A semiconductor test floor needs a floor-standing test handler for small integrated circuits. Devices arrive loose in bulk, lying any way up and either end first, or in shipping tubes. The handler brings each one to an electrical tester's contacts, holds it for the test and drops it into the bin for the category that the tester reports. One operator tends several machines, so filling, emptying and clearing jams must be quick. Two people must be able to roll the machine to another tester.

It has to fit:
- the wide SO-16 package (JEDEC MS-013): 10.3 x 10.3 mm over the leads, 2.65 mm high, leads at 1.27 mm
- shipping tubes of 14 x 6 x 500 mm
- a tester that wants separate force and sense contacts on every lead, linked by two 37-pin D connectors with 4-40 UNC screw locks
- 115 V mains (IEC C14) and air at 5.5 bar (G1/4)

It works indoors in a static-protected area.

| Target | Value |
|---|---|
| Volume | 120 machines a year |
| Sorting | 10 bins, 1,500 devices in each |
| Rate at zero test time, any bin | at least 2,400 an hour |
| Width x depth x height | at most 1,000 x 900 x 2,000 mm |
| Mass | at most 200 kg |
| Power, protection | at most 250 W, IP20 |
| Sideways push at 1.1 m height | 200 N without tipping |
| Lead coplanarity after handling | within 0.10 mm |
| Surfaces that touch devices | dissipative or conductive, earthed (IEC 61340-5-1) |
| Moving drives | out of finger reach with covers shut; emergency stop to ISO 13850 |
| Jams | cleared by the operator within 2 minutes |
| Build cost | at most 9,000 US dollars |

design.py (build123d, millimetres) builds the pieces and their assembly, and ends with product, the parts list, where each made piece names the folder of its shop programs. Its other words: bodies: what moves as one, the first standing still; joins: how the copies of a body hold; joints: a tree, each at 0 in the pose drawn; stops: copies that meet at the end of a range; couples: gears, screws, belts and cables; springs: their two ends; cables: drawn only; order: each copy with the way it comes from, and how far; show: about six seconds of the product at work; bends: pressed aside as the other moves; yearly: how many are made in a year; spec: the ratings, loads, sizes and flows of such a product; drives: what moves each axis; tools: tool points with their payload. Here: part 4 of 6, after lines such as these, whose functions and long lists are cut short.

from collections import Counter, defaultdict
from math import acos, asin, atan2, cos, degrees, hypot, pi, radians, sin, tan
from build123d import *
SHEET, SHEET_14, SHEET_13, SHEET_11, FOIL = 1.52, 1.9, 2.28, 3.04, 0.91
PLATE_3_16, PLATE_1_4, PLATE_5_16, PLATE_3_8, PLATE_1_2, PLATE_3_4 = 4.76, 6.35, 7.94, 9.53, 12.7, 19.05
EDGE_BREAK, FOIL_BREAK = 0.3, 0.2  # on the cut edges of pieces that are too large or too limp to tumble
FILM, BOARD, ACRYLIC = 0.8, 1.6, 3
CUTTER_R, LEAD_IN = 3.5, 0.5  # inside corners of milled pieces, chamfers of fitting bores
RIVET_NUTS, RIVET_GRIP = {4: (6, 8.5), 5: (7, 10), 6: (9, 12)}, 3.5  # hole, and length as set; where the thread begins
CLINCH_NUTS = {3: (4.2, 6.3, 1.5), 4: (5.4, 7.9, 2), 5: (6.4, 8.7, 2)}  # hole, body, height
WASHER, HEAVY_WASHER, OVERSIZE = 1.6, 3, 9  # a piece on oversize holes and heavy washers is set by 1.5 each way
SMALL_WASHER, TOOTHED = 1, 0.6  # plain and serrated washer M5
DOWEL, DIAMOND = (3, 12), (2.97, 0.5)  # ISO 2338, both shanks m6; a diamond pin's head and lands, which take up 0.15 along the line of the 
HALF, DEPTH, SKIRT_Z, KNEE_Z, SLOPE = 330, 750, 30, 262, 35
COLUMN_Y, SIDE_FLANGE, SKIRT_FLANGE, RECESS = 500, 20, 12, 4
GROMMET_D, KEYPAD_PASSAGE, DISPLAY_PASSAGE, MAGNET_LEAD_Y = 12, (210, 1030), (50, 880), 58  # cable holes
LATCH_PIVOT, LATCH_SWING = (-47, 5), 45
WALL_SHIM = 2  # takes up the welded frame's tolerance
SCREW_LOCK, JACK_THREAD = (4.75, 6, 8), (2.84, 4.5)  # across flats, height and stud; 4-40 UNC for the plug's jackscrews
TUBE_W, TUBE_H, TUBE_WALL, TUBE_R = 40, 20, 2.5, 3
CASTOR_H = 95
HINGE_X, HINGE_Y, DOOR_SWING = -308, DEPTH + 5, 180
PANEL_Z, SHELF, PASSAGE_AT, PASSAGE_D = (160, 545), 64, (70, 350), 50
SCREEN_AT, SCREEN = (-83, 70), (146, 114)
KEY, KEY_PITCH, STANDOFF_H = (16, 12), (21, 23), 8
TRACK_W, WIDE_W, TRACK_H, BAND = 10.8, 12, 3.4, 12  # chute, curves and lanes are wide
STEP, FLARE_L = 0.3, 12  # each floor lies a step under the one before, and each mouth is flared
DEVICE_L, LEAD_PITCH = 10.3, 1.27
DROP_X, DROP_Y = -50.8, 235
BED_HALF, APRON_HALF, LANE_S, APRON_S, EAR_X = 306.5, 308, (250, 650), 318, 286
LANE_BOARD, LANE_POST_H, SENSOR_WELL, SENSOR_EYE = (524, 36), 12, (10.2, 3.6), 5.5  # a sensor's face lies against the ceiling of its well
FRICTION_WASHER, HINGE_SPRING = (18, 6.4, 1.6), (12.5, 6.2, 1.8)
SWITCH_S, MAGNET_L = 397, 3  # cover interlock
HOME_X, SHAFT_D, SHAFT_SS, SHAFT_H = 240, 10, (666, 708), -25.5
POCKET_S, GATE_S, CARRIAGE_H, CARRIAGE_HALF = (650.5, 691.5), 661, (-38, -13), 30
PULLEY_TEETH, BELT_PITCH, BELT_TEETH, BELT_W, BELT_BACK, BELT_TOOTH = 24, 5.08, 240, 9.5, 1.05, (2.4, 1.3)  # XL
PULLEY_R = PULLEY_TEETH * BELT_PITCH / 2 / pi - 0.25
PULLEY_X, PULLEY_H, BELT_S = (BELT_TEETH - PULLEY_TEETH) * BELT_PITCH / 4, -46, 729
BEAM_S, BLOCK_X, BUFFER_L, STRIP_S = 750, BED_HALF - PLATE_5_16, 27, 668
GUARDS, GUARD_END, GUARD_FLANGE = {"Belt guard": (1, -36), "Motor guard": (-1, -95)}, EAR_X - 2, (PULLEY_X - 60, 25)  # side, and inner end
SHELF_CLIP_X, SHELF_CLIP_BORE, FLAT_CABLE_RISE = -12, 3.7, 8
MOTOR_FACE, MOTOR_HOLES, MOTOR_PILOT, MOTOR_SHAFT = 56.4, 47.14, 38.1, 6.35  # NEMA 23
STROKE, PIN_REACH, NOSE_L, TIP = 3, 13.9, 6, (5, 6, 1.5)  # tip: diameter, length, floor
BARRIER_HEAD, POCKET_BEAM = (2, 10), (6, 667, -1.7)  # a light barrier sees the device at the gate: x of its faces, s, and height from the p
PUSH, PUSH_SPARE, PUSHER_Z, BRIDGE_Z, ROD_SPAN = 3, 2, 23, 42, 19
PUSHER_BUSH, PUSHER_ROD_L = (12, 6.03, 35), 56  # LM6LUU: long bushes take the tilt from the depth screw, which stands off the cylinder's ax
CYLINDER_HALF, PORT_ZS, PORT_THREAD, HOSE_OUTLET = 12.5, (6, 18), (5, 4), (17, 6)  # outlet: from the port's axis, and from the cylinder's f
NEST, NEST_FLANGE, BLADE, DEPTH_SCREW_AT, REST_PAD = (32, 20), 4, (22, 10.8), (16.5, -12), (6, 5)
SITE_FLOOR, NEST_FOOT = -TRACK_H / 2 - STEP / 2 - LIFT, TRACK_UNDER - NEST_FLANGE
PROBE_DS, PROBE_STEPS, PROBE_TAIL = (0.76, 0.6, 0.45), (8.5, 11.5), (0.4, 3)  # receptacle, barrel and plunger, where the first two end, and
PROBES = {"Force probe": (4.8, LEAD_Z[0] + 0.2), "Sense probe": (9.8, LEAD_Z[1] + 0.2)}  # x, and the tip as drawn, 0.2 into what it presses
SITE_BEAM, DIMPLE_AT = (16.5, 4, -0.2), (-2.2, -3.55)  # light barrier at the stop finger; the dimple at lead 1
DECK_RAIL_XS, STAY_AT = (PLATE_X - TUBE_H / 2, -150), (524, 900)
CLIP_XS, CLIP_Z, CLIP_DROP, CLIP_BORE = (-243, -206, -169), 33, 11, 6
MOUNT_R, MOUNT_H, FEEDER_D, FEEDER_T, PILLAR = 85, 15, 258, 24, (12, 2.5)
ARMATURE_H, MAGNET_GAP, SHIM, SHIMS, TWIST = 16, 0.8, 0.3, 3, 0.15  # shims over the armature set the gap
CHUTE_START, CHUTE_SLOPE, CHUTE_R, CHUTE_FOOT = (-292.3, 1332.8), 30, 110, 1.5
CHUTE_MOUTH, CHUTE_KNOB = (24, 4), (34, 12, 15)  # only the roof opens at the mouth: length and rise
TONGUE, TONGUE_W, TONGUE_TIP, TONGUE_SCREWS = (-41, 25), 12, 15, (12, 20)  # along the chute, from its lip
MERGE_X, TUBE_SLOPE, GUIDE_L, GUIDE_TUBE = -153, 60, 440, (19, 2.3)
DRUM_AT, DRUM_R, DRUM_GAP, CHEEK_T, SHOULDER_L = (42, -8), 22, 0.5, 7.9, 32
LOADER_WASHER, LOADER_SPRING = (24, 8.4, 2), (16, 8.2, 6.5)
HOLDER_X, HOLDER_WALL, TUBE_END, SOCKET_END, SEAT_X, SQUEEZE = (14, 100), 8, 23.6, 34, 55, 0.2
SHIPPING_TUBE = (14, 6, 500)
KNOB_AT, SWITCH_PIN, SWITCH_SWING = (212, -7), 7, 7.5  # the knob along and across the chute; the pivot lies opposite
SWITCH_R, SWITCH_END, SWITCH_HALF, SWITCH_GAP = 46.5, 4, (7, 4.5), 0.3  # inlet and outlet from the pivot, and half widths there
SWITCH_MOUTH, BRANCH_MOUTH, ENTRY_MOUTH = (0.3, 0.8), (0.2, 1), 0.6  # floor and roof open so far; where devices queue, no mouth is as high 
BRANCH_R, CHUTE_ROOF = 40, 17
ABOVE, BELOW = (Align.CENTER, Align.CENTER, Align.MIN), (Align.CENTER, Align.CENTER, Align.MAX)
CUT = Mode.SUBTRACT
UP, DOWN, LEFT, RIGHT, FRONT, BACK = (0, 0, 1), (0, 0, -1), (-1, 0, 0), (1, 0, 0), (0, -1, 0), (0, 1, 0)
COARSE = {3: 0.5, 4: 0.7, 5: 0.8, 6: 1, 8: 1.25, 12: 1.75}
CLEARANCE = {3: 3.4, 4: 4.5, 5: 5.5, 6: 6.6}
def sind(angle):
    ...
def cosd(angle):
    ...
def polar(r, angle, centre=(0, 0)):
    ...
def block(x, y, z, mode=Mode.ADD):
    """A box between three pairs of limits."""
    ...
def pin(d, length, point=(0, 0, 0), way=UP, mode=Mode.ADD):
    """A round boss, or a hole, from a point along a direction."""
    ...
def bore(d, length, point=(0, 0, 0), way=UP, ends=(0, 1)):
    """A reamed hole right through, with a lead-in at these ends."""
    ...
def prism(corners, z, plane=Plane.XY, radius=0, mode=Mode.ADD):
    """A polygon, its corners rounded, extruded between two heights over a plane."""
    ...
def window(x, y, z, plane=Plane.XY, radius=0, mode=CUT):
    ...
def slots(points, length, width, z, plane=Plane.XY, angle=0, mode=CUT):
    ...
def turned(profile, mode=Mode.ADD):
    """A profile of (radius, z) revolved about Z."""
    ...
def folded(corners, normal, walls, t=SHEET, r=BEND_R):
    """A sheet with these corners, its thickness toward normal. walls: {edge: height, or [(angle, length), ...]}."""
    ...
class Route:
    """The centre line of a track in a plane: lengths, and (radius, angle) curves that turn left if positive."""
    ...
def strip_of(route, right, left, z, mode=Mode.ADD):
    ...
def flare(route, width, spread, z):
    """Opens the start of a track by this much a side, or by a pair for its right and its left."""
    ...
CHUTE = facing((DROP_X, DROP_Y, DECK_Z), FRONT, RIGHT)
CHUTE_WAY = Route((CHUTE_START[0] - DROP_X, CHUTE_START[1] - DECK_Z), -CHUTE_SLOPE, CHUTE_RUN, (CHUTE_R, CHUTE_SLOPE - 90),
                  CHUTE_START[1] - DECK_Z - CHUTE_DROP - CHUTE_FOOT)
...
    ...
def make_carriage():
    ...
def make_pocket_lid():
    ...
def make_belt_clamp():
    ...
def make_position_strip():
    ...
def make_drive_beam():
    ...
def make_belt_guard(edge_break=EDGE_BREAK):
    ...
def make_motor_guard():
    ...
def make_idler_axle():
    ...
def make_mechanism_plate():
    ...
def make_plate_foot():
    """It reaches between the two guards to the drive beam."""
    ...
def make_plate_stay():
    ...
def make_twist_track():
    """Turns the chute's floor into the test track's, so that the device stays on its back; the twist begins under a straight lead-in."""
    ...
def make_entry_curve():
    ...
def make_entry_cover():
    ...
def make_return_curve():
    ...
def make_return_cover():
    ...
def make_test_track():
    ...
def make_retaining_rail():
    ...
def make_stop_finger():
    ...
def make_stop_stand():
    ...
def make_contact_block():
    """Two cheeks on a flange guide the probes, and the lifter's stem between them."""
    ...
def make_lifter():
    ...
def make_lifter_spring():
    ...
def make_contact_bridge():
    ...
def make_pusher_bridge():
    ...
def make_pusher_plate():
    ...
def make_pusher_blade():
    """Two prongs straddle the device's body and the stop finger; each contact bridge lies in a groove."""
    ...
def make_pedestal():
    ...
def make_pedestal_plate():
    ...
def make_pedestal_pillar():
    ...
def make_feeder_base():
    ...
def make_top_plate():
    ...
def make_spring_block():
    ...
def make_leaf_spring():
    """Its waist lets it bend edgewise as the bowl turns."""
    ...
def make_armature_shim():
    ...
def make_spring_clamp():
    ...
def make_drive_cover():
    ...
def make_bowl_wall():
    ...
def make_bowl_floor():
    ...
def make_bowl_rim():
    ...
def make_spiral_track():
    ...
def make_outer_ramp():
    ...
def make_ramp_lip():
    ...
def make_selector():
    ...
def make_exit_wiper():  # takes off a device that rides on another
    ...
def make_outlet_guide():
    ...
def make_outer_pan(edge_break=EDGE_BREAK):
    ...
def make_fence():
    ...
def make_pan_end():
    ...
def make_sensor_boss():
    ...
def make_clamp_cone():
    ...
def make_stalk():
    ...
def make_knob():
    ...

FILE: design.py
def chute_outline(short=0):
    """The band along the track, cut off upright at its lip, and the loader's drum between two shoulders, on which the holder's sides land, steep and level."""
    steep, level = HOLDER_SIDES[1] + short, HOLDER_SIDES[0] - short
    shoulder = [tuple((DRUM * Rot(0, 0, -LOADER_SWING) * Pos(x, level)).position)[:2] for x in (SHOULDER_L, 0)]
    roof = [CHUTE_WAY.at(d, left) for d, left in ((MERGE - 35, 0), (KNOB_AT[0], 0), (KNOB_AT[0] + 3, BAND - 1), (ROOF_SENSOR + 13, CHUTE_ROOF), (ROOF_SENSOR - 20, CHUTE_ROOF))]
    with BuildSketch(mode=Mode.PRIVATE) as outline:
        add(CHUTE_WAY.band(-BAND, BAND))
        with Locations(CHUTE_LIP):
            Rectangle(BAND, 4 * BAND, align=(Align.MAX, Align.CENTER), mode=CUT)
        Polygon(*roof, *shoulder, align=None)
        with Locations(DRUM):
            Circle(DRUM_R)
            Polygon((0, steep), (SHOULDER_L, steep), (SHOULDER_L, steep + 20), (0, steep + 5), align=None)
        fillet([outline.vertices().sort_by_distance(tip)[0] for tip in ((*shoulder[0], 0), (DRUM * Pos(SHOULDER_L, steep)).position)], 2)
    return outline.sketch


def switch_body(gap=0):
    """The part of the feed switch that lies in the chute, from its pivot, and longer by a gap at both ends."""
    ends = [(-SWITCH_R - 1, SWITCH_HALF[0]), (gap - SWITCH_END, SWITCH_HALF[1] - gap * (SWITCH_HALF[0] - SWITCH_HALF[1]) / (SWITCH_R + 1 - SWITCH_END))]
    with BuildSketch(mode=Mode.PRIVATE) as body:
        Polygon(*[(x, -half - SWITCH_PIN) for x, half in ends], *[(x, half - SWITCH_PIN) for x, half in ends[::-1]], align=None)
        fillet(body.vertices().group_by(Axis.X)[-1], 2)
        Circle(SWITCH_R + gap, mode=Mode.INTERSECT)
    return body.sketch


def switch_pocket():
    """Its flanks stop the switch in line with either feed; the corners at the inlet are relieved."""
    with BuildSketch(mode=Mode.PRIVATE) as pocket:
        for turn, k in ((0, -1), (-SWITCH_SWING, 1)):
            with Locations(SWITCH * Rot(0, 0, turn)):
                add(switch_body(SWITCH_GAP))
                y = k * SWITCH_HALF[0] - SWITCH_PIN
                with Locations((1.2 - (SWITCH_R**2 - y**2) ** 0.5, y)):
                    Circle(1.8)
    return pocket.sketch


def make_chute():
    slot, (length, rise) = (-WIDE_W / 2, WIDE_W / 2), CHUTE_MOUTH
    with BuildPart() as chute:
        extrude(Pos(0, 0, CHUTE_BACK) * chute_outline(), PLATE_3_4, dir=UP)
        for way in (CHUTE_WAY, BRANCH_WAY):
            strip_of(way, -TRACK_H / 2, TRACK_H / 2, slot, CUT)
        extrude(switch_pocket(), slot[1], both=True, mode=CUT)
        prism([CHUTE_WAY.at(0), CHUTE_WAY.at(length), CHUTE_WAY.at(length, TRACK_H / 2), CHUTE_WAY.at(0, TRACK_H / 2 + rise)], slot, mode=CUT)
        flare(BRANCH_WAY, TRACK_H, BRANCH_MOUTH, slot)
        flare(Route(CHUTE_WAY.at(KNOB_AT[0] - SWITCH_END), -CHUTE_SLOPE, FLARE_L), TRACK_H, SWITCH_MOUTH, slot)
        fastener_holes(chute, "Chute")
    return chute.part


def make_chute_cover(edge_break=EDGE_BREAK):
    with BuildPart() as cover:
        extrude(chute_outline(1), SHEET, dir=UP)
        with BuildSketch(mode=Mode.PRIVATE) as opening:
            for turn in (0, -SWITCH_SWING):
                with Locations(SWITCH * Rot(0, 0, turn)):
                    add(offset(switch_body(), 0.5, mode=Mode.PRIVATE))
        extrude(opening.sketch, SHEET, dir=UP, mode=CUT)
        pin(3, SHEET, (CHUTE.inverse() * CHUTE_SENSORS[0]).position - Vector(0, 0, WIDE_W / 2), DOWN, CUT)
        fastener_holes(cover, "Chute cover")
        if edge_break:
            chamfer([edge for face in cover.faces().filter_by(Axis.Z) for edge in face.outer_wire().edges()], edge_break)
    return cover.part


def make_chute_tongue():
    """It carries the chute's roof on over the bowl's outlet, and keeps a device that hops from leaving; its tip is turned upright."""
    (tip, heel), half = TONGUE, TONGUE_W / 2
    with BuildPart() as tongue:
        folded([(tip, -half, 0), (heel, -half, 0), (heel, half, 0), (tip, half, 0)], UP, {3: [(90 - CHUTE_SLOPE, TONGUE_TIP)]})
        fastener_holes(tongue, "Chute tongue")
    return tongue.part


def make_feed_switch():
    """Its plate lies on the chute's cover, and its slot is open to the back; with the knob off it lifts out, and a jam with it."""
    slot, way = (SWITCH_Z[0], WIDE_W / 2), Route((-SWITCH_R, -SWITCH_PIN), 0, SWITCH_R)
    with BuildPart() as switch:
        window((-SWITCH_R - 1, 8), (-SWITCH_PIN - BAND - 1, BAND - SWITCH_PIN + 1), (CHUTE_FACE, SWITCH_Z[1]), radius=3, mode=Mode.ADD)
        extrude(Pos(0, 0, SWITCH_Z[0]) * switch_body(), CHUTE_FACE - SWITCH_Z[0], dir=UP)
        strip_of(way, -TRACK_H / 2, TRACK_H / 2, slot, CUT)
        flare(way, TRACK_H, SWITCH_MOUTH, slot)
        pin(CLEARANCE[6], PLATE_3_16, (*polar(SWITCH_PIN - KNOB_AT[1], SWITCH_SWING / 2 - 90), CHUTE_FACE), mode=CUT)  # room for the knob's stud
        fastener_holes(switch, "Feed switch")
    return switch.part


def make_tube_holder():
    """Its cheek turns on the drum. A ramp leads the shipping tube from the guide into a socket, whose tapered end stops it."""
    back, seat = SQUEEZE - GUIDE_TUBE[0] / 2, GUIDE_TUBE[0] / 2 + 0.1
    centre, half = TUBE_FLOOR - SHIPPING_TUBE[1] / 2, SHIPPING_TUBE[1] / 2
    wall = [(HOLDER_X[0], half - 0.55), (TUBE_END - 1.65, half - 0.55), (TUBE_END + 0.6, half + 0.2), (SOCKET_END, half + 0.2)]
    ramp = [(SEAT_X, TUBE_FLOOR + 0.2), (SEAT_X, GUIDE_OFFSET - seat + GUIDE_TUBE[1] - 0.2)]
    with BuildPart() as holder:
        with BuildSketch(Plane.XY.offset(CHEEK_Z[0])) as cheek:
            Circle(DRUM_R)
            with Locations((0, GUIDE_OFFSET)):
                Rectangle(HOLDER_X[1], 2 * HOLDER_HALF, align=(Align.MIN, Align.CENTER))
            fillet([v for v in cheek.vertices() if 1 < v.X < DRUM_R - 1], 6)
        extrude(amount=CHEEK_T)
        block(HOLDER_X, HOLDER_SIDES, (back, CHEEK_Z[0]))
        pin(2 * (DRUM_R + DRUM_GAP), CHEEK_Z[0] - back, (0, 0, back), mode=CUT)
        prism([(x, centre + y) for x, y in wall] + ramp + [(x, centre - y) for x, y in wall[::-1]], (back, CHUTE_FACE), mode=CUT)
        window((SEAT_X - 3, HOLDER_X[1] + 9), (GUIDE_OFFSET - seat, GUIDE_OFFSET + seat), (back, GUIDE_TUBE[0] / 2), radius=3.3)
        bore(8.03, CHEEK_T, (0, 0, CHEEK_Z[0]), ends=[1])
        fastener_holes(holder, "Tube holder")
    return holder.part


def make_holder_cap():  # it squeezes the guide in its seat
    with BuildPart() as cap:
        window((DRUM_R + 1, HOLDER_X[1]), HOLDER_SIDES, (0, SHEET_11), radius=2, mode=Mode.ADD)
        fastener_holes(cap, "Holder cap")
    return cap.part


def make_chute_post():
    with BuildPart() as post:
        strip_of(CHUTE_WAY, -BAND, BAND, (0, PLATE_3_4))
        block((-60, 60), (PLATE_3_8, 70), (0, PLATE_3_4), Mode.INTERSECT)
        fastener_holes(post, "Chute post")
    return post.part


def make_chute_bracket():
    near, far = (x - DROP_X - 14 for x in DECK_RAIL_XS)
    with BuildPart() as bracket:
        prism([(BAND + 6, 0), (BAND + 6, 70), (near, 70), (near, 26), (far, 26), (far, 0)], (0, PLATE_3_8), radius=5)
        fastener_holes(bracket, "Chute bracket")
    return bracket.part


def make_tube_guide():
    size, wall = GUIDE_TUBE
    with BuildPart() as guide:
        with BuildSketch(Plane.YZ):
            RectangleRounded(size, size, wall)
            Rectangle(size - 2 * wall, size - 2 * wall, mode=CUT)
        extrude(amount=GUIDE_L)
        chamfer(guide.edges().filter_by(Plane.YZ), EDGE_BREAK)
    return guide.part


# ---------------------------------------------------------------- bought parts

CAP_HEADS, BUTTON_HEADS = {3: (5.5, 2.5), 4: (7, 3), 5: (8.5, 4), 6: (10, 5)}, {3: (5.7, 1.65, 2), 4: (7.6, 2.2, 2.5), 5: (9.5, 2.75, 3)}


def hexagon(across_flats, z, mode=Mode.ADD):
    prism([polar(across_flats / 2 / cosd(30), 60 * k) for k in range(6)], z, mode=mode)


def make_cap_screw(d, length):
    head, key = CAP_HEADS[d]
    with BuildPart() as screw:
        turned([(0, -length), (0.38 * d, -length), (d / 2, 0.12 * d - length), (d / 2, 0), (head / 2, 0), (head / 2, 0.9 * d), (head / 2 - 0.1 * d, d), (0, d)])
        hexagon(key, (0.45 * d, d), CUT)
    return screw.part


def make_button_screw(d, length):
    head, high, key = BUTTON_HEADS[d]
    with BuildPart() as screw:
        turned([(0, -length), (0.38 * d, -length), (d / 2, 0.12 * d - length), (d / 2, 0), (head / 2, 0), (head / 2, 0.15 * high), (0.45 * head, 0.4 * high), (0.62 * key, high), (0, high)])
        hexagon(key, (0.35 * high, high), CUT)
    return screw.part


def make_nut(d, across_flats, high):
    with BuildPart() as nut:
        hexagon(across_flats, (0, high))
        pin(d, high, mode=CUT)
    return nut.part


def make_lock_nut_m6():
    with BuildPart() as nut:
        hexagon(10, (0, 5.2))
        turned([(0, 5.2), (4.7, 5.2), (4, 7), (0, 7)])
        pin(6, 7, mode=CUT)
    return nut.part


def make_rivet_nut(d):  # without the bulge behind the wall
    body, length = RIVET_NUTS[d]
    with BuildPart() as nut:
        turned([(d / 2, 0), (body / 2, 0), (body / 2, 0.4 - length), (body / 2 - 0.4, -length), (d / 2, -length)])
    return nut.part


def make_clinch_nut(d):
    shank, body, high = CLINCH_NUTS[d]
    with BuildPart() as nut:
        turned([(d / 2, -0.9), (shank / 2, -0.9), (shank / 2, 0), (body / 2, 0), (body / 2, high), (d / 2, high)])
    return nut.part


def make_stud(d, length):
    with BuildPart() as stud:
        turned([(0, 0), (d / 2, 0), (d / 2, length - 0.12 * d), (0.38 * d, length), (0, length)])
    return stud.part


def make_shoulder_screw(d, shoulder, thread_d, thread_l):
    head, high = d + 4 + (d > 6), (d + 3) / 2
    with BuildPart() as screw:
        turned([(0, -thread_l), (0.38 * thread_d, -thread_l), (thread_d / 2, 0.12 * thread_d - thread_l), (thread_d / 2, 0), (d / 2, 0), (d / 2, shoulder),
                (head / 2, shoulder), (head / 2, shoulder + high - 0.6), (head / 2 - 0.6, shoulder + high), (0, shoulder + high)])
        hexagon(d / 2, (shoulder + high / 3, shoulder + high), CUT)
    return screw.part


def make_rest_pad():
    d, high = REST_PAD
    with BuildPart() as pad:
        turned([(0, -6), (1.6, -6), (2, -5.6), (2, 0), (d / 2, 0), (d / 2, high - 0.5), (d / 2 - 0.5, high), (0, high)])
    return pad.part


def make_chute_knob():
    d, high, stud = CHUTE_KNOB
    with BuildPart() as knob:
        turned([(0, -stud), (1.5, -stud), (2, 0.5 - stud), (2, 0), (6, 0), (6, 4), (d / 2, 4), (d / 2, high - 1), (d / 2 - 1, high), (4, high), (4, high - 1), (0, high - 1)])
        with PolarLocations(d / 2 + 0.5, 24):
            Cylinder(1.3, high, align=ABOVE, mode=CUT)
    return knob.part


def make_cable_clip(piece="Cable clip", bore=CLIP_BORE):
    r = bore / 2 + 1
    with BuildPart() as clip:
        window((-5, 5), (-CLIP_DROP, 5), (0, 1.5), radius=1, mode=Mode.ADD)
        pin(2 * r, 10, (-5, -CLIP_DROP, r + 0.1), RIGHT)
        pin(bore, 10, (-5, -CLIP_DROP, r + 0.1), RIGHT, CUT)
        fastener_holes(clip, piece)
    return clip.part


def make_ring(outer, inner, high):
    with BuildPart() as ring:
        Cylinder(outer / 2, high, align=ABOVE)
        pin(inner, high, mode=CUT)
    return ring.part


def make_diamond_pin():
    (d, length), (head, land) = DOWEL, DIAMOND
    quarter = [(head / 2 - land, 0), (land / 2, head / 2)]
    with BuildPart() as dowel:
        turned([(0, 0), (head / 2, 0), (head / 2, length / 2 - 1), (head / 2 - LEAD_IN, length / 2), (0, length / 2)])
        prism([(k * x, k * y) for k in SIDES for x, y in (*quarter, (-land / 2, head / 2))], (0, length / 2), mode=Mode.INTERSECT)
        pin(d, length / 2, way=DOWN)
    return dowel.part


def make_pin(d, length):
    with BuildPart() as dowel:
        Cylinder(d / 2, length, align=ABOVE)
        chamfer(dowel.edges().filter_by(GeomType.CIRCLE), d / 10)
    return dowel.part


def make_set_screw(d, length):
    with BuildPart() as screw:
        turned([(0, -length), (0.38 * d, -length), (d / 2, 0.12 * d - length), (d / 2, 0), (0, 0)])
        hexagon(d / 2, (-0.6 * d, 0), CUT)
    return screw.part


WHEEL_D, WHEEL_W, TRAIL = 75, 24, 24
AXLE = (0, TRAIL, WHEEL_D / 2 - CASTOR_H)


def make_castor_fork():
    with BuildPart() as fork:
        pin(12, 20)
        pin(50, 14, way=DOWN)
        for x in ((-16, -13), (13, 16)):
            prism([(-19, -13), (19, -13), (TRAIL + 10, AXLE[2] - 8), (TRAIL - 10, AXLE[2] - 8)], x, Plane.YZ)
        pin(8, 36, (-18, *AXLE[1:]), RIGHT)
    return fork.part


def make_castor_wheel():
    with BuildPart() as wheel:
        pin(WHEEL_D, WHEEL_W, (-WHEEL_W / 2, *AXLE[1:]), RIGHT)
        fillet(wheel.edges().filter_by(GeomType.CIRCLE), 4)
        pin(8, WHEEL_W, (-WHEEL_W / 2, *AXLE[1:]), RIGHT, CUT)
    return wheel.part


def make_levelling_foot():
    with BuildPart() as foot:
        turned([(0, 0), (25, 0), (25, 7), (10, 16), (6, 16), (6, 120), (0, 120)])
        hexagon(17, (16, 24))
    return foot.part


def make_display():
    a, b = SCREEN[0] / 2 - 0.5, SCREEN[1] / 2 - 0.5
    with BuildPart() as display:
        window((-84, 84), (-b, b), (-BOARD, 0), radius=2, mode=Mode.ADD)
        window((-a, a), (-b, b), (0, STANDOFF_H - 1), radius=3, mode=Mode.ADD)
        block((-60, 60), (-40, 40), (-12, -BOARD))
        block((60, 68), (-12, 12), (-10, -BOARD))  # keyed socket
        fastener_holes(display, "Display")
    return display.part


def make_key():
    with BuildPart() as key:
        window((-KEY[0] / 2, KEY[0] / 2), (-KEY[1] / 2, KEY[1] / 2), (5, STANDOFF_H + 4), radius=1.5, mode=Mode.ADD)
        chamfer(key.edges().group_by(Axis.Z)[-1], 1)
        block((-3, 3), (-3, 3), (0, 5))
    return key.part


def make_latch():
    y, z = LATCH_PIVOT
    with BuildPart() as latch:
        window((-9, 9), (-70, -8), (0, 1.5), radius=4, mode=Mode.ADD)
        for k in SIDES:
            prism([(y - 4, 1.5), (y + 4, 1.5), (y + 2.5, z + 3), (y - 2.5, z + 3)], (k * 6.6, k * 8.4), Plane.YZ)
        pin(3, 14, (-7, y, z), RIGHT)
        fastener_holes(latch, "Latch")
    return latch.part


def make_latch_lever():  # lever and loop of the toggle as one
    y, z = LATCH_PIVOT
    heel = y - (z - 1.5) / sind(LATCH_SWING)
    with BuildPart() as lever:
        prism([(heel, z), (y, 1.6), (-12, 1.6), (-12, 1.5), (-10, 1.5), (-10, 9), (-22, 11), (y - 2, z + 3)], (-6.5, 6.5), Plane.YZ)
        window((-8, 8), (-20, 14), (4, 6), radius=3, mode=Mode.ADD)
        window((-6, 6), (-10, 12), (4, 6), radius=1.5)
        pin(3.08, 14, (-7, y, z), RIGHT, CUT)
    return lever.part


def make_latch_keeper():
    with BuildPart() as keeper:
        window((-17, 17), (3, 15), (0, 1.5), radius=3, mode=Mode.ADD)
        prism([(6, 1.5), (12, 1.5), (12, 4), (11.6, 8), (6, 8)], (-4, 4), Plane.YZ)
        fastener_holes(keeper, "Latch keeper")
    return keeper.part


def make_emergency_stop_button():
    with BuildPart() as button:
        turned([(0, -48), (9, -48), (9, -16), (11, -16), (11, 0), (14.5, 0), (14.5, 12), (10, 14), (10, 26), (15, 28), (15, 39), (12, 43), (0, 44)])
    return button.part


def make_tester_socket():
    with BuildPart() as socket:
        window((-34.7, 34.7), (-6.25, 6.25), (0, 1), radius=1, mode=Mode.ADD)
        prism([(-27.4, 4), (-26, -4), (26, -4), (27.4, 4)], (1, 7), radius=2)
        block((-27.7, 27.7), (-5.3, 5.3), (-9, 0))
        fastener_holes(socket, "Tester socket")
    return socket.part


def make_screw_lock():
    (flats, high, stud), (d, deep) = SCREW_LOCK, JACK_THREAD
    with BuildPart() as lock:
        hexagon(flats, (0, high))
        turned([(0, -stud), (1.14, -stud), (1.5, 0.36 - stud), (1.5, 0), (0, 0)])
        pin(d, deep, (0, 0, high), DOWN, CUT)
    return lock.part


def make_air_inlet():
    with BuildPart() as inlet:
        turned([(3, -26), (5, -26), (5, -16), (6, -16), (6, 0), (9, 0), (9, 20), (12, 21), (12, 46), (8, 47), (8, 62), (13, 63), (13, 82), (6, 83), (6, 92), (3, 92)])
        hexagon(22, (0, 10))
        pin(14, 26, (0, 0, 72), DOWN)
        pin(6, 118, (0, 0, -26), mode=CUT)
    return inlet.part


def make_thumb_screw():
    with BuildPart() as screw:
        turned([(0, -16), (2.5, -16), (2.5, 0), (5, 0), (4, 18), (9, 20), (9, 26), (0, 26)])
    return screw.part


KNUCKLE_Z, KNUCKLE_D = HINGE_Y - DEPTH, 9.6


def make_hinge_leaf():
    with BuildPart() as leaf:
        block((5.2, 20), (-30, 30), (0, 2.5))
        for y in (-30, 10.1):
            block((0, 5.2), (y, y + 19.9), (0.3, 2.5))
            pin(KNUCKLE_D, 19.9, (0, y, KNUCKLE_Z), BACK)
        pin(5, 60, (0, -30, KNUCKLE_Z), BACK)
        fastener_holes(leaf, "Hinge leaf")
    return leaf.part


def make_hinge_wing():
    with BuildPart() as wing:
        block((-28, -5.2), (-30, 30), (0, 2.5))
        block((-5.2, 0), (-10, 10), (0.3, 2.5))
        pin(KNUCKLE_D, 20, (0, -10, KNUCKLE_Z), BACK)
        pin(5.1, 20, (0, -10, KNUCKLE_Z), BACK, CUT)
        fastener_holes(wing, "Hinge wing")
    return wing.part


def make_lock_body():
    with BuildPart() as body:
        turned([(4.55, 0.25 - LOCK_REACH), (8, 0.25 - LOCK_REACH), (8, 0), (11, 0), (10, 4), (6.05, 4), (6.05, 1), (4.55, 1)])
    return body.part


def make_lock_barrel():
    with BuildPart() as barrel:
        turned([(0, -LOCK_REACH), (4.5, -LOCK_REACH), (4.5, 1.05), (6, 1.05), (6, 4), (0, 4)])
        block((-3, 3), (-3, 3), (-LOCK_REACH - SHEET_11, -LOCK_REACH))
        block((-4, 4), (-0.8, 0.8), (1.5, 4), CUT)
        fastener_holes(barrel, "Lock barrel")
    return barrel.part


def make_fan():
    with BuildPart() as fan:
        window((-40, 40), (-40, 40), (0, 25), radius=4, mode=Mode.ADD)
        pin(76, 25, mode=CUT)
        pin(34, 23)
        with PolarLocations(27, 4, 45):
            Box(24, 3, 3, align=ABOVE)
        with Locations((0, 0, 14)):
            for k in range(7):
                with Locations(Rot(0, 0, 360 * k / 7) * Pos(25, 0, 0) * Rot(35, 0, 0)):
                    Box(21, 18, 1.2)
        fastener_holes(fan, "Fan")
    return fan.part


def make_mains_inlet():
    with BuildPart() as inlet:
        window((-28, 28), (-26, 26), (0, 2.5), radius=4, mode=Mode.ADD)
        window((-23.5, 23.5), (-14, 14), (-60, 0), radius=2, mode=Mode.ADD)
        prism([(-21, -8), (3, -8), (3, 4), (-1, 8), (-17, 8), (-21, 4)], (-14, 2.5), mode=CUT)  # IEC 60320 C14
        prism([(-9, 2.5), (9, 2.5), (9, 7)], (9, 20), Plane.YZ)
        fastener_holes(inlet, "Mains inlet")
    return inlet.part


def make_transformer():
    with BuildPart() as transformer:
        window((-60, 60), (-60, 60), (0, 3), radius=4, mode=Mode.ADD)
        block((-60, 60), (-32, 32), (3, 105))
        window((-38, 38), (-56, 56), (24, 84), radius=16, mode=Mode.ADD)
        block((-35, 35), (-10, 10), (105, 120))
        fastener_holes(transformer, "Transformer")
    return transformer.part


def make_earth_lug(d=5):
    with BuildPart() as lug:
        pin(2 * d, 1)
        block((-2.5, 2.5), (0, 10), (0, 1))
        pin(4.5, 9, (0, 9, 2.25), BACK)
        pin(d + 0.3, 1, mode=CUT)
    return lug.part


TERMINAL_PITCH = 9.5


def terminals(piece):
    return (UNITS[piece][1][0] - 16) // 11


def make_unit(piece):
    """A cased unit with its row of keyed terminals."""
    length, width, high = UNITS[piece][1]
    with BuildPart() as unit:
        window((-length / 2 - 13, length / 2 + 13), (-8, 8), (0, 2), radius=3, mode=Mode.ADD)
        window((-length / 2, length / 2), (-width / 2, width / 2), (0, high), radius=2, mode=Mode.ADD)
        block((6 - length / 2, length / 2 - 6), (width / 2 - 12, width / 2), (high - 12, high), CUT)
        with Locations((0, width / 2 - 6, high - 12)), GridLocations(TERMINAL_PITCH, 0, terminals(piece), 1):
            Box(7.5, 9, 8, align=ABOVE)
        if width > 70:
            slots([(x, -10) for x in range(14 - length // 2, length // 2 - 12, 9)], width - 36, 4, (high - 3, high), angle=90)
        fastener_holes(unit, piece)
    return unit.part


def make_filter_regulator():
    length, width, high = UNITS["Filter regulator"][1]
    with BuildPart() as unit:
        window((-length / 2 - 13, length / 2 + 13), (-8, 8), (0, 2), radius=3, mode=Mode.ADD)
        block((-length / 2, length / 2), (-18, 18), (0, high))
        pin(36, width / 2, (0, -18, high / 2), FRONT)
        pin(30, 38, (0, 18, high / 2), BACK)
        pin(38, 14, (0, 0, high))
        fastener_holes(unit, "Filter regulator")
    return unit.part


def make_light_pipe():
    with BuildPart() as lens:
        turned([(0, -12), (2.3, -12), (2.53, -11), (2.53, 0), (11, 0), (11, 5), (8, 9), (0, 10)])  # the stem is drawn over its crush ribs
    return lens.part


def make_optical_sensor(piece):
    with BuildPart() as sensor:
        window((-SENSOR[0] / 2, SENSOR[0] / 2), (-SENSOR[1] / 2, SENSOR[1] / 2), (0, SENSOR[2]), radius=2, mode=Mode.ADD)
        block((-4.5, 4.5), (-SENSOR[1] / 2, SENSOR[1] / 2), (SENSOR[2], SENSOR[2] + 7))
        fastener_holes(sensor, piece)
    return sensor.part


def make_feed_sensor():
    with BuildPart() as sensor:
        turned([(0, -28), (2.5, -28), (2.5, 0), (4.5, 0), (4.5, 3), (3, 3), (3, 12), (0, 12)])
    return sensor.part


def make_fork_sensor():
    strip = PULLEY_H - FOIL / 2 - CARRIAGE_H[0]
    with BuildPart() as fork:
        block((-10, 10), (-5, 5), (-14, 0))
        block((-4, 4), (-20, -5), (-14, -1))
        block((-4, 4), (-20, -8), (strip - 1.6, strip + 1.6), CUT)
        fastener_holes(fork, "Fork sensor")
    return fork.part


def make_stepper_stator():
    a = MOTOR_FACE / 2
    with BuildPart() as stator:
        window((-a, a), (-a, a), (0, 56), radius=4, mode=Mode.ADD)
        for point in MOTOR_CORNERS:
            pin(14, 52, (*point, 4.5), mode=CUT)
        pin(MOTOR_PILOT, 1.6, way=DOWN)
        pin(MOTOR_SHAFT + 0.06, 56, (0, 0, -1.6), mode=CUT)
        pin(36.4, 38.2, (0, 0, 7.9), mode=CUT)
        fastener_holes(stator, "Stepper stator")
    return stator.part


def make_stepper_rotor():
    with BuildPart() as rotor:
        pin(MOTOR_SHAFT, 75, (0, 0, -21))
        pin(36, 38, (0, 0, 8))
        block((-4, 4), (-4, 0.5 - MOTOR_SHAFT / 2), (-21, -5), CUT)
    return rotor.part


def toothed_wheel():
    pin(2 * PULLEY_R, BELT_W + 0.5, (0, 0, -0.25))
    with PolarLocations(PULLEY_R, PULLEY_TEETH):
        with Locations((0, 0, -0.25)):
            Box(2.6, 2, BELT_W + 0.5, align=ABOVE, mode=CUT)
    for z in (-1.5, BELT_W + 0.25):
        pin(43, 1.25, (0, 0, z))


def make_drive_pulley():
    with BuildPart() as pulley:
        toothed_wheel()
        pin(24, 7, (0, 0, BELT_W + 1.5))
        pin(MOTOR_SHAFT, 22, (0, 0, -2), mode=CUT)
        pin(4, 13, (0, 0, 14.5), FRONT, CUT)
    return pulley.part


def make_idler_pulley():
    with BuildPart() as pulley:
        toothed_wheel()
        pin(16.02, 14, (0, 0, -2), mode=CUT)
    return pulley.part


def make_belt():  # without its teeth
    with BuildPart() as belt:
        with BuildSketch():
            SlotCenterToCenter(2 * PULLEY_X, 2 * (PULLEY_R + BELT_BACK))
            SlotCenterToCenter(2 * PULLEY_X, 2 * PULLEY_R, mode=CUT)
        extrude(amount=BELT_W)
    return belt.part


def make_e_clip():
    with BuildPart() as clip:
        pin(9, 0.7)
        pin(4, 0.7, mode=CUT)
        prism([(0, -1.65), (5, -2.4), (5, 2.4), (0, 1.65)], (0, 0.7), mode=CUT)
    return clip.part


def make_solenoid_coil():
    with BuildPart() as coil:
        turned([(1.53, -NOSE_L), (4, -NOSE_L), (4, 0), (8, 0), (8, 28), (0, 28), (0, 21 + STROKE), (3.53, 21 + STROKE), (3.53, 6), (1.53, 6)])
    return coil.part


def make_solenoid_plunger():
    with BuildPart() as plunger:
        turned([(0, -PIN_REACH), (1.2, -PIN_REACH), (1.5, 0.3 - PIN_REACH), (1.5, 6), (3.5, 6), (3.5, 21), (0, 21)])
    return plunger.part


def make_finger_pad():
    d, length, floor = TIP
    with BuildPart() as pad:
        Cylinder(d / 2, length, align=ABOVE)
        chamfer(pad.edges().filter_by(GeomType.CIRCLE), 0.3)
        pin(2.9, length - floor, (0, 0, floor), mode=CUT)
    return pad.part


def make_cylinder_body():
    with BuildPart() as body:
        window((-CYLINDER_HALF, CYLINDER_HALF), (-CYLINDER_HALF, CYLINDER_HALF), (0, 24), radius=3, mode=Mode.ADD)
        pin(6.06, 6, mode=CUT)
        pin(12.06, 10 + PUSH + PUSH_SPARE, (0, 0, 6 - PUSH_SPARE), mode=CUT)
        for z in PORT_ZS:
            pin(PORT_THREAD[0], PORT_THREAD[1] + 1, (CYLINDER_HALF, 0, z), LEFT, CUT)
        fastener_holes(body, "Cylinder body")
    return body.part


def make_speed_controller():
    (reach, out), elbow, head = HOSE_OUTLET, 11, 3
    with BuildPart() as valve:
        pin(*PORT_THREAD, way=DOWN)
        pin(9, elbow)
        pin(8, reach, (0, 0, out), RIGHT)  # push-in outlet for 4 mm hose; it swivels under the hexagon
        with BuildSketch(Plane.XY.offset(elbow)):
            RegularPolygon(3.5, 6, major_radius=False)
        extrude(amount=head)
        pin(6, 8, (0, 0, elbow + head))  # needle and lock nut
    return valve.part


def make_cylinder_rod():
    shoulder = PUSHER_Z + PLATE_3_8 - BRIDGE_Z - PLATE_3_4
    with BuildPart() as rod:
        turned([(0, shoulder - 8), (2, shoulder - 8), (2, shoulder), (3, shoulder), (3, 6), (6, 6), (6, 16), (0, 16)])
    return rod.part


def make_spring_probe(piece):  # plunger, barrel and receptacle as one
    (tail, below), tip = PROBE_TAIL, PROBES[piece][1] - NEST_FOOT
    with BuildPart() as probe:
        for d, top in zip(PROBE_DS, (*PROBE_STEPS, tip)):
            pin(d, top)
        pin(tail, below, way=DOWN)
    return probe.part


def make_device():
    """SO-16 wide, on its back."""
    with BuildPart() as device:
        block((-3.75, 3.75), (-DEVICE_L / 2, DEVICE_L / 2), (0, 2.35))
        for k in SIDES:
            for y in FINGER_YS:
                lead = [(3.7, 1.1), (4.2, 1.1), (4.2, 2.35), (5.15, 2.35), (5.15, 2.6), (3.95, 2.6), (3.95, 1.35), (3.7, 1.35)]
                prism([(k * x, z) for x, z in lead], (y - 0.2, y + 0.2), Plane.XZ)
        pin(1, 0.15, (*DIMPLE_AT, 0), mode=CUT)
    return device.part


def make_shipping_tube():
    width, high, length = SHIPPING_TUBE
    with BuildPart() as tube:
        block((0, length), (-high / 2, high / 2), (-width / 2, width / 2))
        block((0, length), (1 - high / 2, high / 2 - 1), (-5.5, 5.5), CUT)
    return tube.part

def make_rubber_mount():
    with BuildPart() as mount:
        pin(25, MOUNT_H)
        pin(6, 10, way=DOWN)
        pin(6, 7, (0, 0, MOUNT_H), DOWN, CUT)
    return mount.part


def make_feeder_magnet():
    high = LEAF_GAP - SHIMS * SHIM - ARMATURE_H - MAGNET_GAP
    with BuildPart() as magnet:
        window((-33, 33), (-44, 44), (0, 5), radius=4, mode=Mode.ADD)
        block((-33, 33), (-20, 20), (5, high))
        for x in ((-22, -11), (11, 22)):
            block(x, (-20, 20), (high - 6, high), CUT)
        window((-21, 21), (-29, 29), (18, high - 6), radius=8, mode=Mode.ADD)
        fastener_holes(magnet, "Feeder magnet")
    return magnet.part


def make_feeder_armature():
    with BuildPart() as armature:
        block((-33, 33), (-20, 20), (-ARMATURE_H, 0))
        fastener_holes(armature, "Feeder armature")
    return armature.part


def make_cable_bush():
    grip = PLATE_1_4 + SHEET_13
    with BuildPart() as bush:
        turned([(5, 2), (9, 2), (9, 0), (7, 0), (7, -grip), (7.6, -grip), (6.8, -grip - 3), (5, -grip - 3)])
    return bush.part


def make_grommet(hole=GROMMET_D, bore=8.6, sheet=SHEET):
    r = hole / 2
    with BuildPart() as grommet:
        turned([(bore / 2, 2), (r + 2, 2), (r + 2, 0), (r, 0), (r, -sheet), (r + 0.6, -sheet), (r, -4), (bore / 2, -4)])
    return grommet.part


# ---------------------------------------------------------------- assembly


def copies(piece, shape):
    return [place * shape for place in AT[piece]]


if __name__ == "__main__":
    assembly = Compound(children=[
        *copies("Base plate", make_base_plate()),  # Base plate
        *copies("Base rail", make_base_rail()),  # Base rail
        *copies("Base cross rail", make_base_cross_rail()),  # Base cross rail
        *copies("Corner post", make_corner_post()),  # Corner post
        *copies("Column post", make_column_post()),  # Column post
        *copies("Rear post", make_rear_post()),  # Rear post
        *copies("Slope rail", make_slope_rail()),  # Slope rail
        *copies("Apron rail", make_apron_rail()),  # Apron rail
        *copies("Bed rail", make_bed_rail()),  # Bed rail
        *copies("Top rail", make_top_rail()),  # Top rail
        *copies("Head rail", make_head_rail()),  # Head rail
        *copies("Deck rail", make_deck_rail()),  # Deck rail
        *copies("Castor fork", make_castor_fork()),  # Castor fork
        *copies("Castor wheel", make_castor_wheel()),  # Castor wheel
        *copies("Levelling foot", make_levelling_foot()),  # Levelling foot
        *copies("Weld nut M12", make_nut(12, 19, 10)),  # Weld nut M12
        *copies("Nut M12", make_nut(12, 18, 10.8)),  # Nut M12
        *copies("Door stop", make_door_stop()),  # Door stop
        *copies("Right side panel", make_right_side_panel()),  # Right side panel
        *copies("Left side panel", make_left_side_panel()),  # Left side panel
        *copies("Apron", make_apron()),  # Apron
        *copies("Bin tray", make_bin_tray()),  # Bin tray
        *copies("Column wall", make_column_wall()),  # Column wall
        *copies("Shuttle guard", make_shuttle_guard()),  # Shuttle guard
        *copies("Skirt end", make_skirt_end()),  # Skirt end
        *copies("Head pan", make_head_pan()),  # Head pan
        *copies("Display housing", make_display_housing()),  # Display housing
        *copies("Deck", make_deck()),  # Deck
        *copies("Head lid", make_head_lid()),  # Head lid
        *copies("Lid switch", make_optical_sensor("Lid switch")),  # Lid switch
        *copies("Bezel", make_bezel()),  # Bezel
        *copies("Rear panel", make_rear_panel()),  # Rear panel
        *copies("Rear door", make_rear_door()),  # Rear door
        *copies("Exit hood", make_exit_hood()),  # Exit hood
        *copies("Amber cover", make_amber_cover()),  # Amber cover
        *copies("Service hatch", make_service_hatch()),  # Service hatch
        *copies("Deck well", make_deck_well()),  # Deck well
        *copies("Bezel cheek", make_bezel_cheek()),  # Bezel cheek
        *copies("Bezel bracket", make_bezel_bracket()),  # Bezel bracket
        *copies("Name strip", make_name_strip()),  # Name strip
        *copies("Display hood", make_display_hood()),  # Display hood
        *copies("Display overlay", make_display_overlay()),  # Display overlay
        *copies("Display hood side", make_display_hood_side()),  # Display hood side
        *copies("Keypad hood", make_keypad_hood()),  # Keypad hood
        *copies("Keypad overlay", make_keypad_overlay()),  # Keypad overlay
        *copies("Keypad hood side", make_keypad_hood_side()),  # Keypad hood side
        *copies("Display", make_display()),  # Display
        *copies("Keypad board", make_keypad_board()),  # Keypad board
        *copies("Soft key board", make_soft_key_board()),  # Soft key board
        *copies("Grey key", make_key()),  # Grey key
        *copies("White key", make_key()),  # White key
        *copies("Yellow key", make_key()),  # Yellow key
        *copies("Red key", make_key()),  # Red key
        *copies("Start key", make_key()),  # Start key
        *copies("Latch", make_latch()),  # Latch
        *copies("Latch lever", make_latch_lever()),  # Latch lever
        *copies("Latch keeper", make_latch_keeper()),  # Latch keeper
        *copies("Stop guard", make_stop_guard()),  # Stop guard
        *copies("Emergency stop button", make_emergency_stop_button()),  # Emergency stop button
        *copies("Button nut", make_nut(22, 27, 5)),  # Button nut
        *copies("Earth post", make_earth_post()),  # Earth post
        *copies("Side bar", make_side_bar()),  # Side bar
        *copies("Bar spacer", make_bar_spacer()),  # Bar spacer
        *copies("Backing plate", make_backing_plate()),  # Backing plate
        *copies("Earth lug M6", make_earth_lug(6)),  # Earth lug M6
        *copies("Nut M6", make_nut(6, 10, 5.2)),  # Nut M6
        *copies("Interface box", make_interface_box()),  # Interface box
        *copies("Tester socket", make_tester_socket()),  # Tester socket
        *copies("Air inlet", make_air_inlet()),  # Air inlet
        *copies("Thumb screw", make_thumb_screw()),  # Thumb screw
        *copies("Panel spacer", make_ring(10, 5.3, RECESS)),  # Panel spacer
        *copies("Hinge leaf", make_hinge_leaf()),  # Hinge leaf
        *copies("Hinge wing", make_hinge_wing()),  # Hinge wing
        *copies("Lock body", make_lock_body()),  # Lock body
        *copies("Lock barrel", make_lock_barrel()),  # Lock barrel
        *copies("Lock nut", make_nut(16, 19, 4)),  # Lock nut
        *copies("Lock cam", make_lock_cam()),  # Lock cam
        *copies("Fan", make_fan()),  # Fan
        *copies("Mains inlet", make_mains_inlet()),  # Mains inlet
        *copies("Transformer", make_transformer()),  # Transformer
        *copies("Electrics panel", make_electrics_panel()),  # Electrics panel
        *copies("Panel grommet", make_grommet(PASSAGE_D, PASSAGE_D - 6, SHEET_14)),  # Panel grommet
        *copies("Control board", make_control_board()),  # Control board
        *copies("Power supply", make_unit("Power supply")),  # Power supply
        *copies("Terminal block", make_unit("Terminal block")),  # Terminal block
        *copies("Earth bar", make_unit("Earth bar")),  # Earth bar
        *copies("Bowl controller", make_unit("Bowl controller")),  # Bowl controller
        *copies("Safety relay", make_unit("Safety relay")),  # Safety relay
        *copies("Stepper drive", make_unit("Stepper drive")),  # Stepper drive
        *copies("Valve", make_unit("Valve")),  # Valve
        *copies("Filter regulator", make_filter_regulator()),  # Filter regulator
        *copies("Lane bed", make_lane_bed()),  # Lane bed
        *copies("Guide plate", make_guide_plate()),  # Guide plate
        *copies("Lane mouth", make_lane_mouth()),  # Lane mouth
        *copies("Edge strip", make_edge_strip()),  # Edge strip
        *copies("Hold-down bar", make_hold_down_bar()),  # Hold-down bar
        *copies("Light pipe", make_light_pipe()),  # Light pipe
        *copies("Lane board", make_lane_board()),  # Lane board
        *copies("Bin", make_bin()),  # Bin
        *copies("Bin divider", make_bin_divider()),  # Bin divider
        *copies("Bin spring", make_bin_spring()),  # Bin spring
        *copies("Hinge block", make_hinge_block()),  # Hinge block
        *copies("Cover cheek", make_cover_cheek()),  # Cover cheek
        *copies("Cover pin", make_shoulder_screw(6, 8, 5, 9.5)),  # Cover pin
        *copies("Friction washer", make_ring(*FRICTION_WASHER)),  # Friction washer
        *copies("Hinge spring", make_ring(*HINGE_SPRING)),  # Hinge spring
        *copies("Cover switch", make_optical_sensor("Cover switch")),  # Cover switch
        *copies("Switch magnet", make_pin(8, MAGNET_L)),  # Switch magnet
        *copies("End block", make_end_block()),  # End block
        *copies("Guide shaft", make_pin(SHAFT_D, 2 * BED_HALF)),  # Guide shaft
        *copies("Buffer", make_ring(24, SHAFT_D - 0.3, BUFFER_L)),  # Buffer
        *copies("Carriage", make_carriage()),  # Carriage
        *copies("Ball bush LM10UU", make_ring(19, SHAFT_D + 0.03, 29)),  # Ball bush LM10UU
        *copies("Pocket lid", make_pocket_lid()),  # Pocket lid
        *copies("Belt clamp", make_belt_clamp()),  # Belt clamp
        *copies("Fork sensor", make_fork_sensor()),  # Fork sensor
        *copies("Position strip", make_position_strip()),  # Position strip
        *copies("Drive beam", make_drive_beam()),  # Drive beam
        *copies("Belt guard", make_belt_guard()),  # Belt guard
        *copies("Motor guard", make_motor_guard()),  # Motor guard
        *copies("Stepper stator", make_stepper_stator()),  # Stepper stator
        *copies("Stepper rotor", make_stepper_rotor()),  # Stepper rotor
        *copies("Drive pulley", make_drive_pulley()),  # Drive pulley
        *copies("Pulley set screw", make_set_screw(4, 8)),  # Pulley set screw
        *copies("Idler pulley", make_idler_pulley()),  # Idler pulley
        *copies("Idler axle", make_idler_axle()),  # Idler axle
        *copies("Washer M6", make_ring(12, 6.4, WASHER)),  # Washer M6
        *copies("Lock nut M6", make_lock_nut_m6()),  # Lock nut M6
        *copies("Bearing inner ring", make_ring(8.5, 5, 5)),  # Bearing inner ring
        *copies("Bearing outer ring", make_ring(16, 8.56, 5)),  # Bearing outer ring
        *copies("E-clip", make_e_clip()),  # E-clip
        *copies("Belt", make_belt()),  # Belt
        *copies("Solenoid coil", make_solenoid_coil()),  # Solenoid coil
        *copies("Solenoid plunger", make_solenoid_plunger()),  # Solenoid plunger
        *copies("Finger pad", make_finger_pad()),  # Finger pad
        *copies("Mechanism plate", make_mechanism_plate()),  # Mechanism plate
        *copies("Plate stay", make_plate_stay()),  # Plate stay
        *copies("Plate foot", make_plate_foot()),  # Plate foot
        *copies("Twist track", make_twist_track()),  # Twist track
        *copies("Entry curve", make_entry_curve()),  # Entry curve
        *copies("Entry cover", make_entry_cover()),  # Entry cover
        *copies("Return curve", make_return_curve()),  # Return curve
        *copies("Return cover", make_return_cover()),  # Return cover
        *copies("Test track", make_test_track()),  # Test track
        *copies("Retaining rail", make_retaining_rail()),  # Retaining rail
        *copies("Stop finger", make_stop_finger()),  # Stop finger
        *copies("Stop stand", make_stop_stand()),  # Stop stand
        *copies("Contact block", make_contact_block()),  # Contact block
        *copies("Load board", make_load_board()),  # Load board
        *copies("Lifter", make_lifter()),  # Lifter
        *copies("Lifter spring", make_lifter_spring()),  # Lifter spring
        *copies("Force probe", make_spring_probe("Force probe")),  # Force probe
        *copies("Sense probe", make_spring_probe("Sense probe")),  # Sense probe
        *copies("Contact bridge", make_contact_bridge()),  # Contact bridge
        *copies("Device", make_device()),  # Device
        *copies("Pusher bridge", make_pusher_bridge()),  # Pusher bridge
        *copies("Pusher plate", make_pusher_plate()),  # Pusher plate
        *copies("Pusher blade", make_pusher_blade()),  # Pusher blade
        *copies("Pusher rod", make_pin(6, PUSHER_ROD_L)),  # Pusher rod
        *copies("Ball bush LM6LUU", make_ring(*PUSHER_BUSH)),  # Ball bush LM6LUU
        *copies("Cylinder body", make_cylinder_body()),  # Cylinder body
        *copies("Cylinder rod", make_cylinder_rod()),  # Cylinder rod
        *copies("Speed controller", make_speed_controller()),  # Speed controller
        *copies("Depth screw", make_set_screw(4, 20)),  # Depth screw
        *copies("Rest pad", make_rest_pad()),  # Rest pad
        *copies("Barrier head", make_pin(*BARRIER_HEAD)),  # Barrier head
        *copies("Optical sensor", make_optical_sensor("Optical sensor")),  # Optical sensor
        *copies("Pedestal", make_pedestal()),  # Pedestal
        *copies("Pedestal plate", make_pedestal_plate()),  # Pedestal plate
        *copies("Cable bush", make_cable_bush()),  # Cable bush
        *copies("Rubber mount", make_rubber_mount()),  # Rubber mount
        *copies("Feeder base", make_feeder_base()),  # Feeder base
        *copies("Spring block", make_spring_block()),  # Spring block
        *copies("Leaf spring", make_leaf_spring()),  # Leaf spring
        *copies("Spring clamp", make_spring_clamp()),  # Spring clamp
        *copies("Feeder magnet", make_feeder_magnet()),  # Feeder magnet
        *copies("Armature shim", make_armature_shim()),  # Armature shim
        *copies("Feeder armature", make_feeder_armature()),  # Feeder armature
        *copies("Top plate", make_top_plate()),  # Top plate
        *copies("Drive cover", make_drive_cover()),  # Drive cover
        *copies("Bowl floor", make_bowl_floor()),  # Bowl floor
        *copies("Bowl wall", make_bowl_wall()),  # Bowl wall
        *copies("Bowl rim", make_bowl_rim()),  # Bowl rim
        *copies("Spiral track", make_spiral_track()),  # Spiral track
        *copies("Selector", make_selector()),  # Selector
        *copies("Exit wiper", make_exit_wiper()),  # Exit wiper
        *copies("Outer ramp", make_outer_ramp()),  # Outer ramp
        *copies("Ramp lip", make_ramp_lip()),  # Ramp lip
        *copies("Outer pan", make_outer_pan()),  # Outer pan
        *copies("Fence", make_fence()),  # Fence
        *copies("Pan end", make_pan_end()),  # Pan end
        *copies("Outlet guide", make_outlet_guide()),  # Outlet guide
        *copies("Sensor boss", make_sensor_boss()),  # Sensor boss
        *copies("Feed sensor", make_feed_sensor()),  # Feed sensor
        *copies("Clamp cone", make_clamp_cone()),  # Clamp cone
        *copies("Stalk", make_stalk()),  # Stalk
        *copies("Knob", make_knob()),  # Knob
        *copies("Chute", make_chute()),  # Chute
        *copies("Chute cover", make_chute_cover()),  # Chute cover
        *copies("Chute tongue", make_chute_tongue()),  # Chute tongue
        *copies("Feed switch", make_feed_switch()),  # Feed switch
        *copies("Chute post", make_chute_post()),  # Chute post
        *copies("Chute bracket", make_chute_bracket()),  # Chute bracket
        *copies("Chute knob", make_chute_knob()),  # Chute knob
        *copies("Tube holder", make_tube_holder()),  # Tube holder
        *copies("Holder cap", make_holder_cap()),  # Holder cap
        *copies("Loader pivot", make_shoulder_screw(8, 20, 6, 11)),  # Loader pivot
        *copies("Loader washer", make_ring(*LOADER_WASHER)),  # Loader washer
        *copies("Washer M8", make_ring(16, 8.4, WASHER)),  # Washer M8
        *copies("Loader spring", make_ring(*LOADER_SPRING)),  # Loader spring
        *copies("Tube guide", make_tube_guide()),  # Tube guide
        *copies("Shipping tube", make_shipping_tube()),  # Shipping tube
        *copies("Cable clip", make_cable_clip()),  # Cable clip
        *copies("Flat cable clip", make_cable_clip("Flat cable clip", SHELF_CLIP_BORE)),  # Flat cable clip
        *copies("Grommet", make_grommet()),  # Grommet
        *copies("Button screw M5x12", make_button_screw(5, 12)),  # Button screw M5x12
        *copies("Rivet nut M5", make_rivet_nut(5)),  # Rivet nut M5
        *copies("Button screw M4x8", make_button_screw(4, 8)),  # Button screw M4x8
        *copies("Clinch nut M4", make_clinch_nut(4)),  # Clinch nut M4
        *copies("Button screw M5x10", make_button_screw(5, 10)),  # Button screw M5x10
        *copies("Clinch nut M5", make_clinch_nut(5)),  # Clinch nut M5
        *copies("Button screw M3x6", make_button_screw(3, 6)),  # Button screw M3x6
        *copies("Clinch nut M3", make_clinch_nut(3)),  # Clinch nut M3
        *copies("Button screw M3x10", make_button_screw(3, 10)),  # Button screw M3x10
        *copies("Cap screw M6x35", make_cap_screw(6, 35)),  # Cap screw M6x35
        *copies("Cap screw M6x65", make_cap_screw(6, 65)),  # Cap screw M6x65
        *copies("Rivet nut M6", make_rivet_nut(6)),  # Rivet nut M6
        *copies("Screw lock M3x8", make_screw_lock()),  # Screw lock M3x8
        *copies("Nut M3", make_nut(3, 5.5, 2.4)),  # Nut M3
        *copies("Button screw M4x12", make_button_screw(4, 12)),  # Button screw M4x12
        *copies("Rivet nut M4", make_rivet_nut(4)),  # Rivet nut M4
        *copies("Locked button screw M4x8", make_button_screw(4, 8)),  # Locked button screw M4x8
        *copies("Button screw M4x35", make_button_screw(4, 35)),  # Button screw M4x35
        *copies("Nut M4", make_nut(4, 7, 3.2)),  # Nut M4
        *copies("Earth lug", make_earth_lug()),  # Earth lug
        *copies("Earth stud", make_stud(5, 12)),  # Earth stud
        *copies("Stud M3x8", make_stud(3, 8)),  # Stud M3x8
        *copies("Stud M3x16", make_stud(3, 16)),  # Stud M3x16
        *copies("Serrated washer", make_ring(10, 5.3, TOOTHED)),  # Serrated washer
        *copies("Wall shim", make_ring(10, 5.3, WALL_SHIM)),  # Wall shim
        *copies("Washer M5", make_ring(10, 5.3, SMALL_WASHER)),  # Washer M5
        *copies("Nut M5", make_nut(5, 8, 4.7)),  # Nut M5
        *copies("Standoff M3x8", make_ring(4.2, 3, STANDOFF_H)),  # Standoff M3x8
        *copies("Standoff M3x12", make_ring(4.2, 3, LANE_POST_H)),  # Standoff M3x12
        *copies("Cap screw M6x40", make_cap_screw(6, 40)),  # Cap screw M6x40
        *copies("Tube sleeve", make_ring(10, 6.4, TUBE_H - TUBE_WALL)),  # Tube sleeve
        *copies("Cap screw M4x25", make_cap_screw(4, 25)),  # Cap screw M4x25
        *copies("Cap screw M3x12", make_cap_screw(3, 12)),  # Cap screw M3x12
        *copies("Cap screw M4x20", make_cap_screw(4, 20)),  # Cap screw M4x20
        *copies("Cap screw M3x16", make_cap_screw(3, 16)),  # Cap screw M3x16
        *copies("Locked cap screw M4x20", make_cap_screw(4, 20)),  # Locked cap screw M4x20
        *copies("Locked cap screw M4x10", make_cap_screw(4, 10)),  # Locked cap screw M4x10
        *copies("Locked cap screw M3x20", make_cap_screw(3, 20)),  # Locked cap screw M3x20
        *copies("Locked cap screw M3x12", make_cap_screw(3, 12)),  # Locked cap screw M3x12
        *copies("Heavy washer", make_ring(17, 6.4, HEAVY_WASHER)),  # Heavy washer
        *copies("Cap screw M5x20", make_cap_screw(5, 20)),  # Cap screw M5x20
        *copies("Cap screw M3x35", make_cap_screw(3, 35)),  # Cap screw M3x35
        *copies("Dowel pin", make_pin(*DOWEL)),  # Dowel pin
        *copies("Diamond pin", make_diamond_pin()),  # Diamond pin
        *copies("Cap screw M3x20", make_cap_screw(3, 20)),  # Cap screw M3x20
        *copies("Cap screw M3x30", make_cap_screw(3, 30)),  # Cap screw M3x30
        *copies("Locked cap screw M6x65", make_cap_screw(6, 65)),  # Locked cap screw M6x65
        *copies("Pedestal pillar", make_pedestal_pillar()),  # Pedestal pillar
        *copies("Locked cap screw M6x30", make_cap_screw(6, 30)),  # Locked cap screw M6x30
        *copies("Locked cap screw M5x35", make_cap_screw(5, 35)),  # Locked cap screw M5x35
        *copies("Locked button screw M5x12", make_button_screw(5, 12)),  # Locked button screw M5x12
        *copies("Cap screw M4x30", make_cap_screw(4, 30)),  # Cap screw M4x30
        *copies("Cap screw M4x40", make_cap_screw(4, 40)),  # Cap screw M4x40
        *copies("Cap screw M5x30", make_cap_screw(5, 30)),  # Cap screw M5x30
        *copies("Cap screw M4x16", make_cap_screw(4, 16)),  # Cap screw M4x16
        *copies("Locked cap screw M5x14", make_cap_screw(5, 14)),  # Locked cap screw M5x14
        *copies("Cap screw M6x25", make_cap_screw(6, 25)),  # Cap screw M6x25
    ])


# ---------------------------------------------------------------- materials and bought parts

CREAM, STEEL, TUBE_STEEL, STAINLESS = "#efecdc paint", "steel DC01", "mild steel S235", "stainless steel 304"
ALUMINIUM, BRIGHT = "aluminium 6061-T6", "aluminium"
MADE = {
    (TUBE_STEEL, CREAM): [*TUBES, "Base plate", "Door stop", "Pedestal plate", "Chute bracket", "Chute post"],
    (STEEL, CREAM): ["Right side panel", "Left side panel", "Apron", "Bin tray", "Column wall", "Head pan", "Display housing", "Deck", "Deck well", "Bezel",
                     "Bezel cheek", "Bezel bracket", "Display hood", "Keypad hood", "Display hood side", "Keypad hood side", "Rear panel", "Rear door",
                     "Edge strip", "Pedestal", "Service hatch", *GUARDS, "Head lid", "Bin divider", "Shuttle guard", "Skirt end"],
    (STEEL, "#262c4a paint"): ["Exit hood"],
    ("galvanised steel DX51D", "zinc steel"): ["Electrics panel"],
    (TUBE_STEEL, "zinc steel"): ["Lock cam", "Spring block", "Spring clamp", "Backing plate", "Pedestal pillar"],
    (STAINLESS, "stainless steel"): ["Guide plate", "Position strip", "Stop guard", "Stop finger", "Drive cover", "Bowl floor", "Bowl wall", "Bowl rim", "Spiral track",
                                     "Selector", "Outer ramp", "Ramp lip", "Exit wiper", "Outer pan", "Fence", "Pan end", "Outlet guide", "Sensor boss", "Chute cover",
                                     "Chute tongue", "Entry cover", "Return cover", "Lifter spring", "Armature shim", "Holder cap"],
    ("stainless spring steel 301", "stainless steel"): ["Bin spring"],
    ("alloy steel 42CrMo4", "nickel"): ["Stalk"],  # quenched and tempered bar
    ("stainless steel 303", "stainless steel"): ["Idler axle", "Earth post", "Bar spacer"],
    (ALUMINIUM, BRIGHT): ["Lane mouth", "Hold-down bar", "Hinge block", "End block", "Carriage", "Pocket lid", "Belt clamp", "Mechanism plate", "Plate stay",
                          "Entry curve", "Return curve", "Test track", "Retaining rail", "Stop stand", "Pusher bridge", "Pusher plate", "Top plate",
                          "Clamp cone", "Chute", "Feed switch", "Tube guide", "Tube holder", "Plate foot"],
    (ALUMINIUM, "#2b2b2e black nickel"): ["Lane bed"],  # it conducts, so that devices lose their charge
    (ALUMINIUM, "#303030 paint"): ["Side bar"],
    (ALUMINIUM, CREAM): ["Drive beam"],
    ("cast iron", "dark grey paint"): ["Feeder base"],
    ("spring steel", "blackened steel"): ["Leaf spring"],
    ("phosphor bronze", "gold"): ["Contact bridge"],
    ("acetal (POM)", "#c9b995 plastic"): ["Contact block", "Lifter"],  # static-dissipative grade, 1e10 ohm a square
    ("PC", "#c9a25a plastic"): ["Pusher blade"],  # static-dissipative grade, 1e10 ohm a square
    ("acetal (POM)", "#2a1a20 plastic"): ["Knob"],
    ("acrylic", "#6a4410 clear"): ["Amber cover", "Cover cheek"],
    ("PC", "#66635f plastic"): ["Name strip"],
    ("PC", "#a3a2a8 plastic"): ["Keypad overlay"],
    ("PC", "#7b7a82 plastic"): ["Display overlay"],
    ("HDPE", "#5d4843 plastic"): ["Bin"],  # static-dissipative grade
    ("resin", "#26262a plastic"): ["Twist track"],  # static-dissipative grade, 1e7 ohm a square; it is screwed to the earthed plate
    ("PA12", "#2c2a3c plastic"): ["Interface box"],
    ("FR4", "green plastic"): ["Control board", "Lane board", "Keypad board", "Soft key board", "Load board"],
}


def thread(male, d, start, end, pitch=None):
    start, end = ([0, 0, v] if not isinstance(v, (list, tuple)) else list(v) for v in (start, end))
    return {"male": male, "d": d, "pitch": pitch or COARSE[d], "from": start, "to": end}


def bought(name, finish, grams=None, *threads, **more):
    return {"bought": name, "finish": finish, **({"grams": grams} if grams else {}), **({"threads": list(threads)} if threads else {}), **more}


METAL, BLACK, ZINC = {"material": "steel"}, "black plastic", "zinc steel"
SOLENOID = "tubular pull solenoid 16 x 28, 24 V 4 W, 3 N over 3 mm, with return spring and urethane end pads"
STEPPER = "stepper motor NEMA 23, 1.8 deg, 2.8 A, 1.26 N m"
CYLINDER = "compact air cylinder, bore 12, stroke 5, double acting, with two end switches"
MAGNET = "feeder electromagnet 115 V 60 VA with armature"
KEY_SWITCH = "key switch 6 x 6 with 16 x 12 cap, 24 V 50 mA"
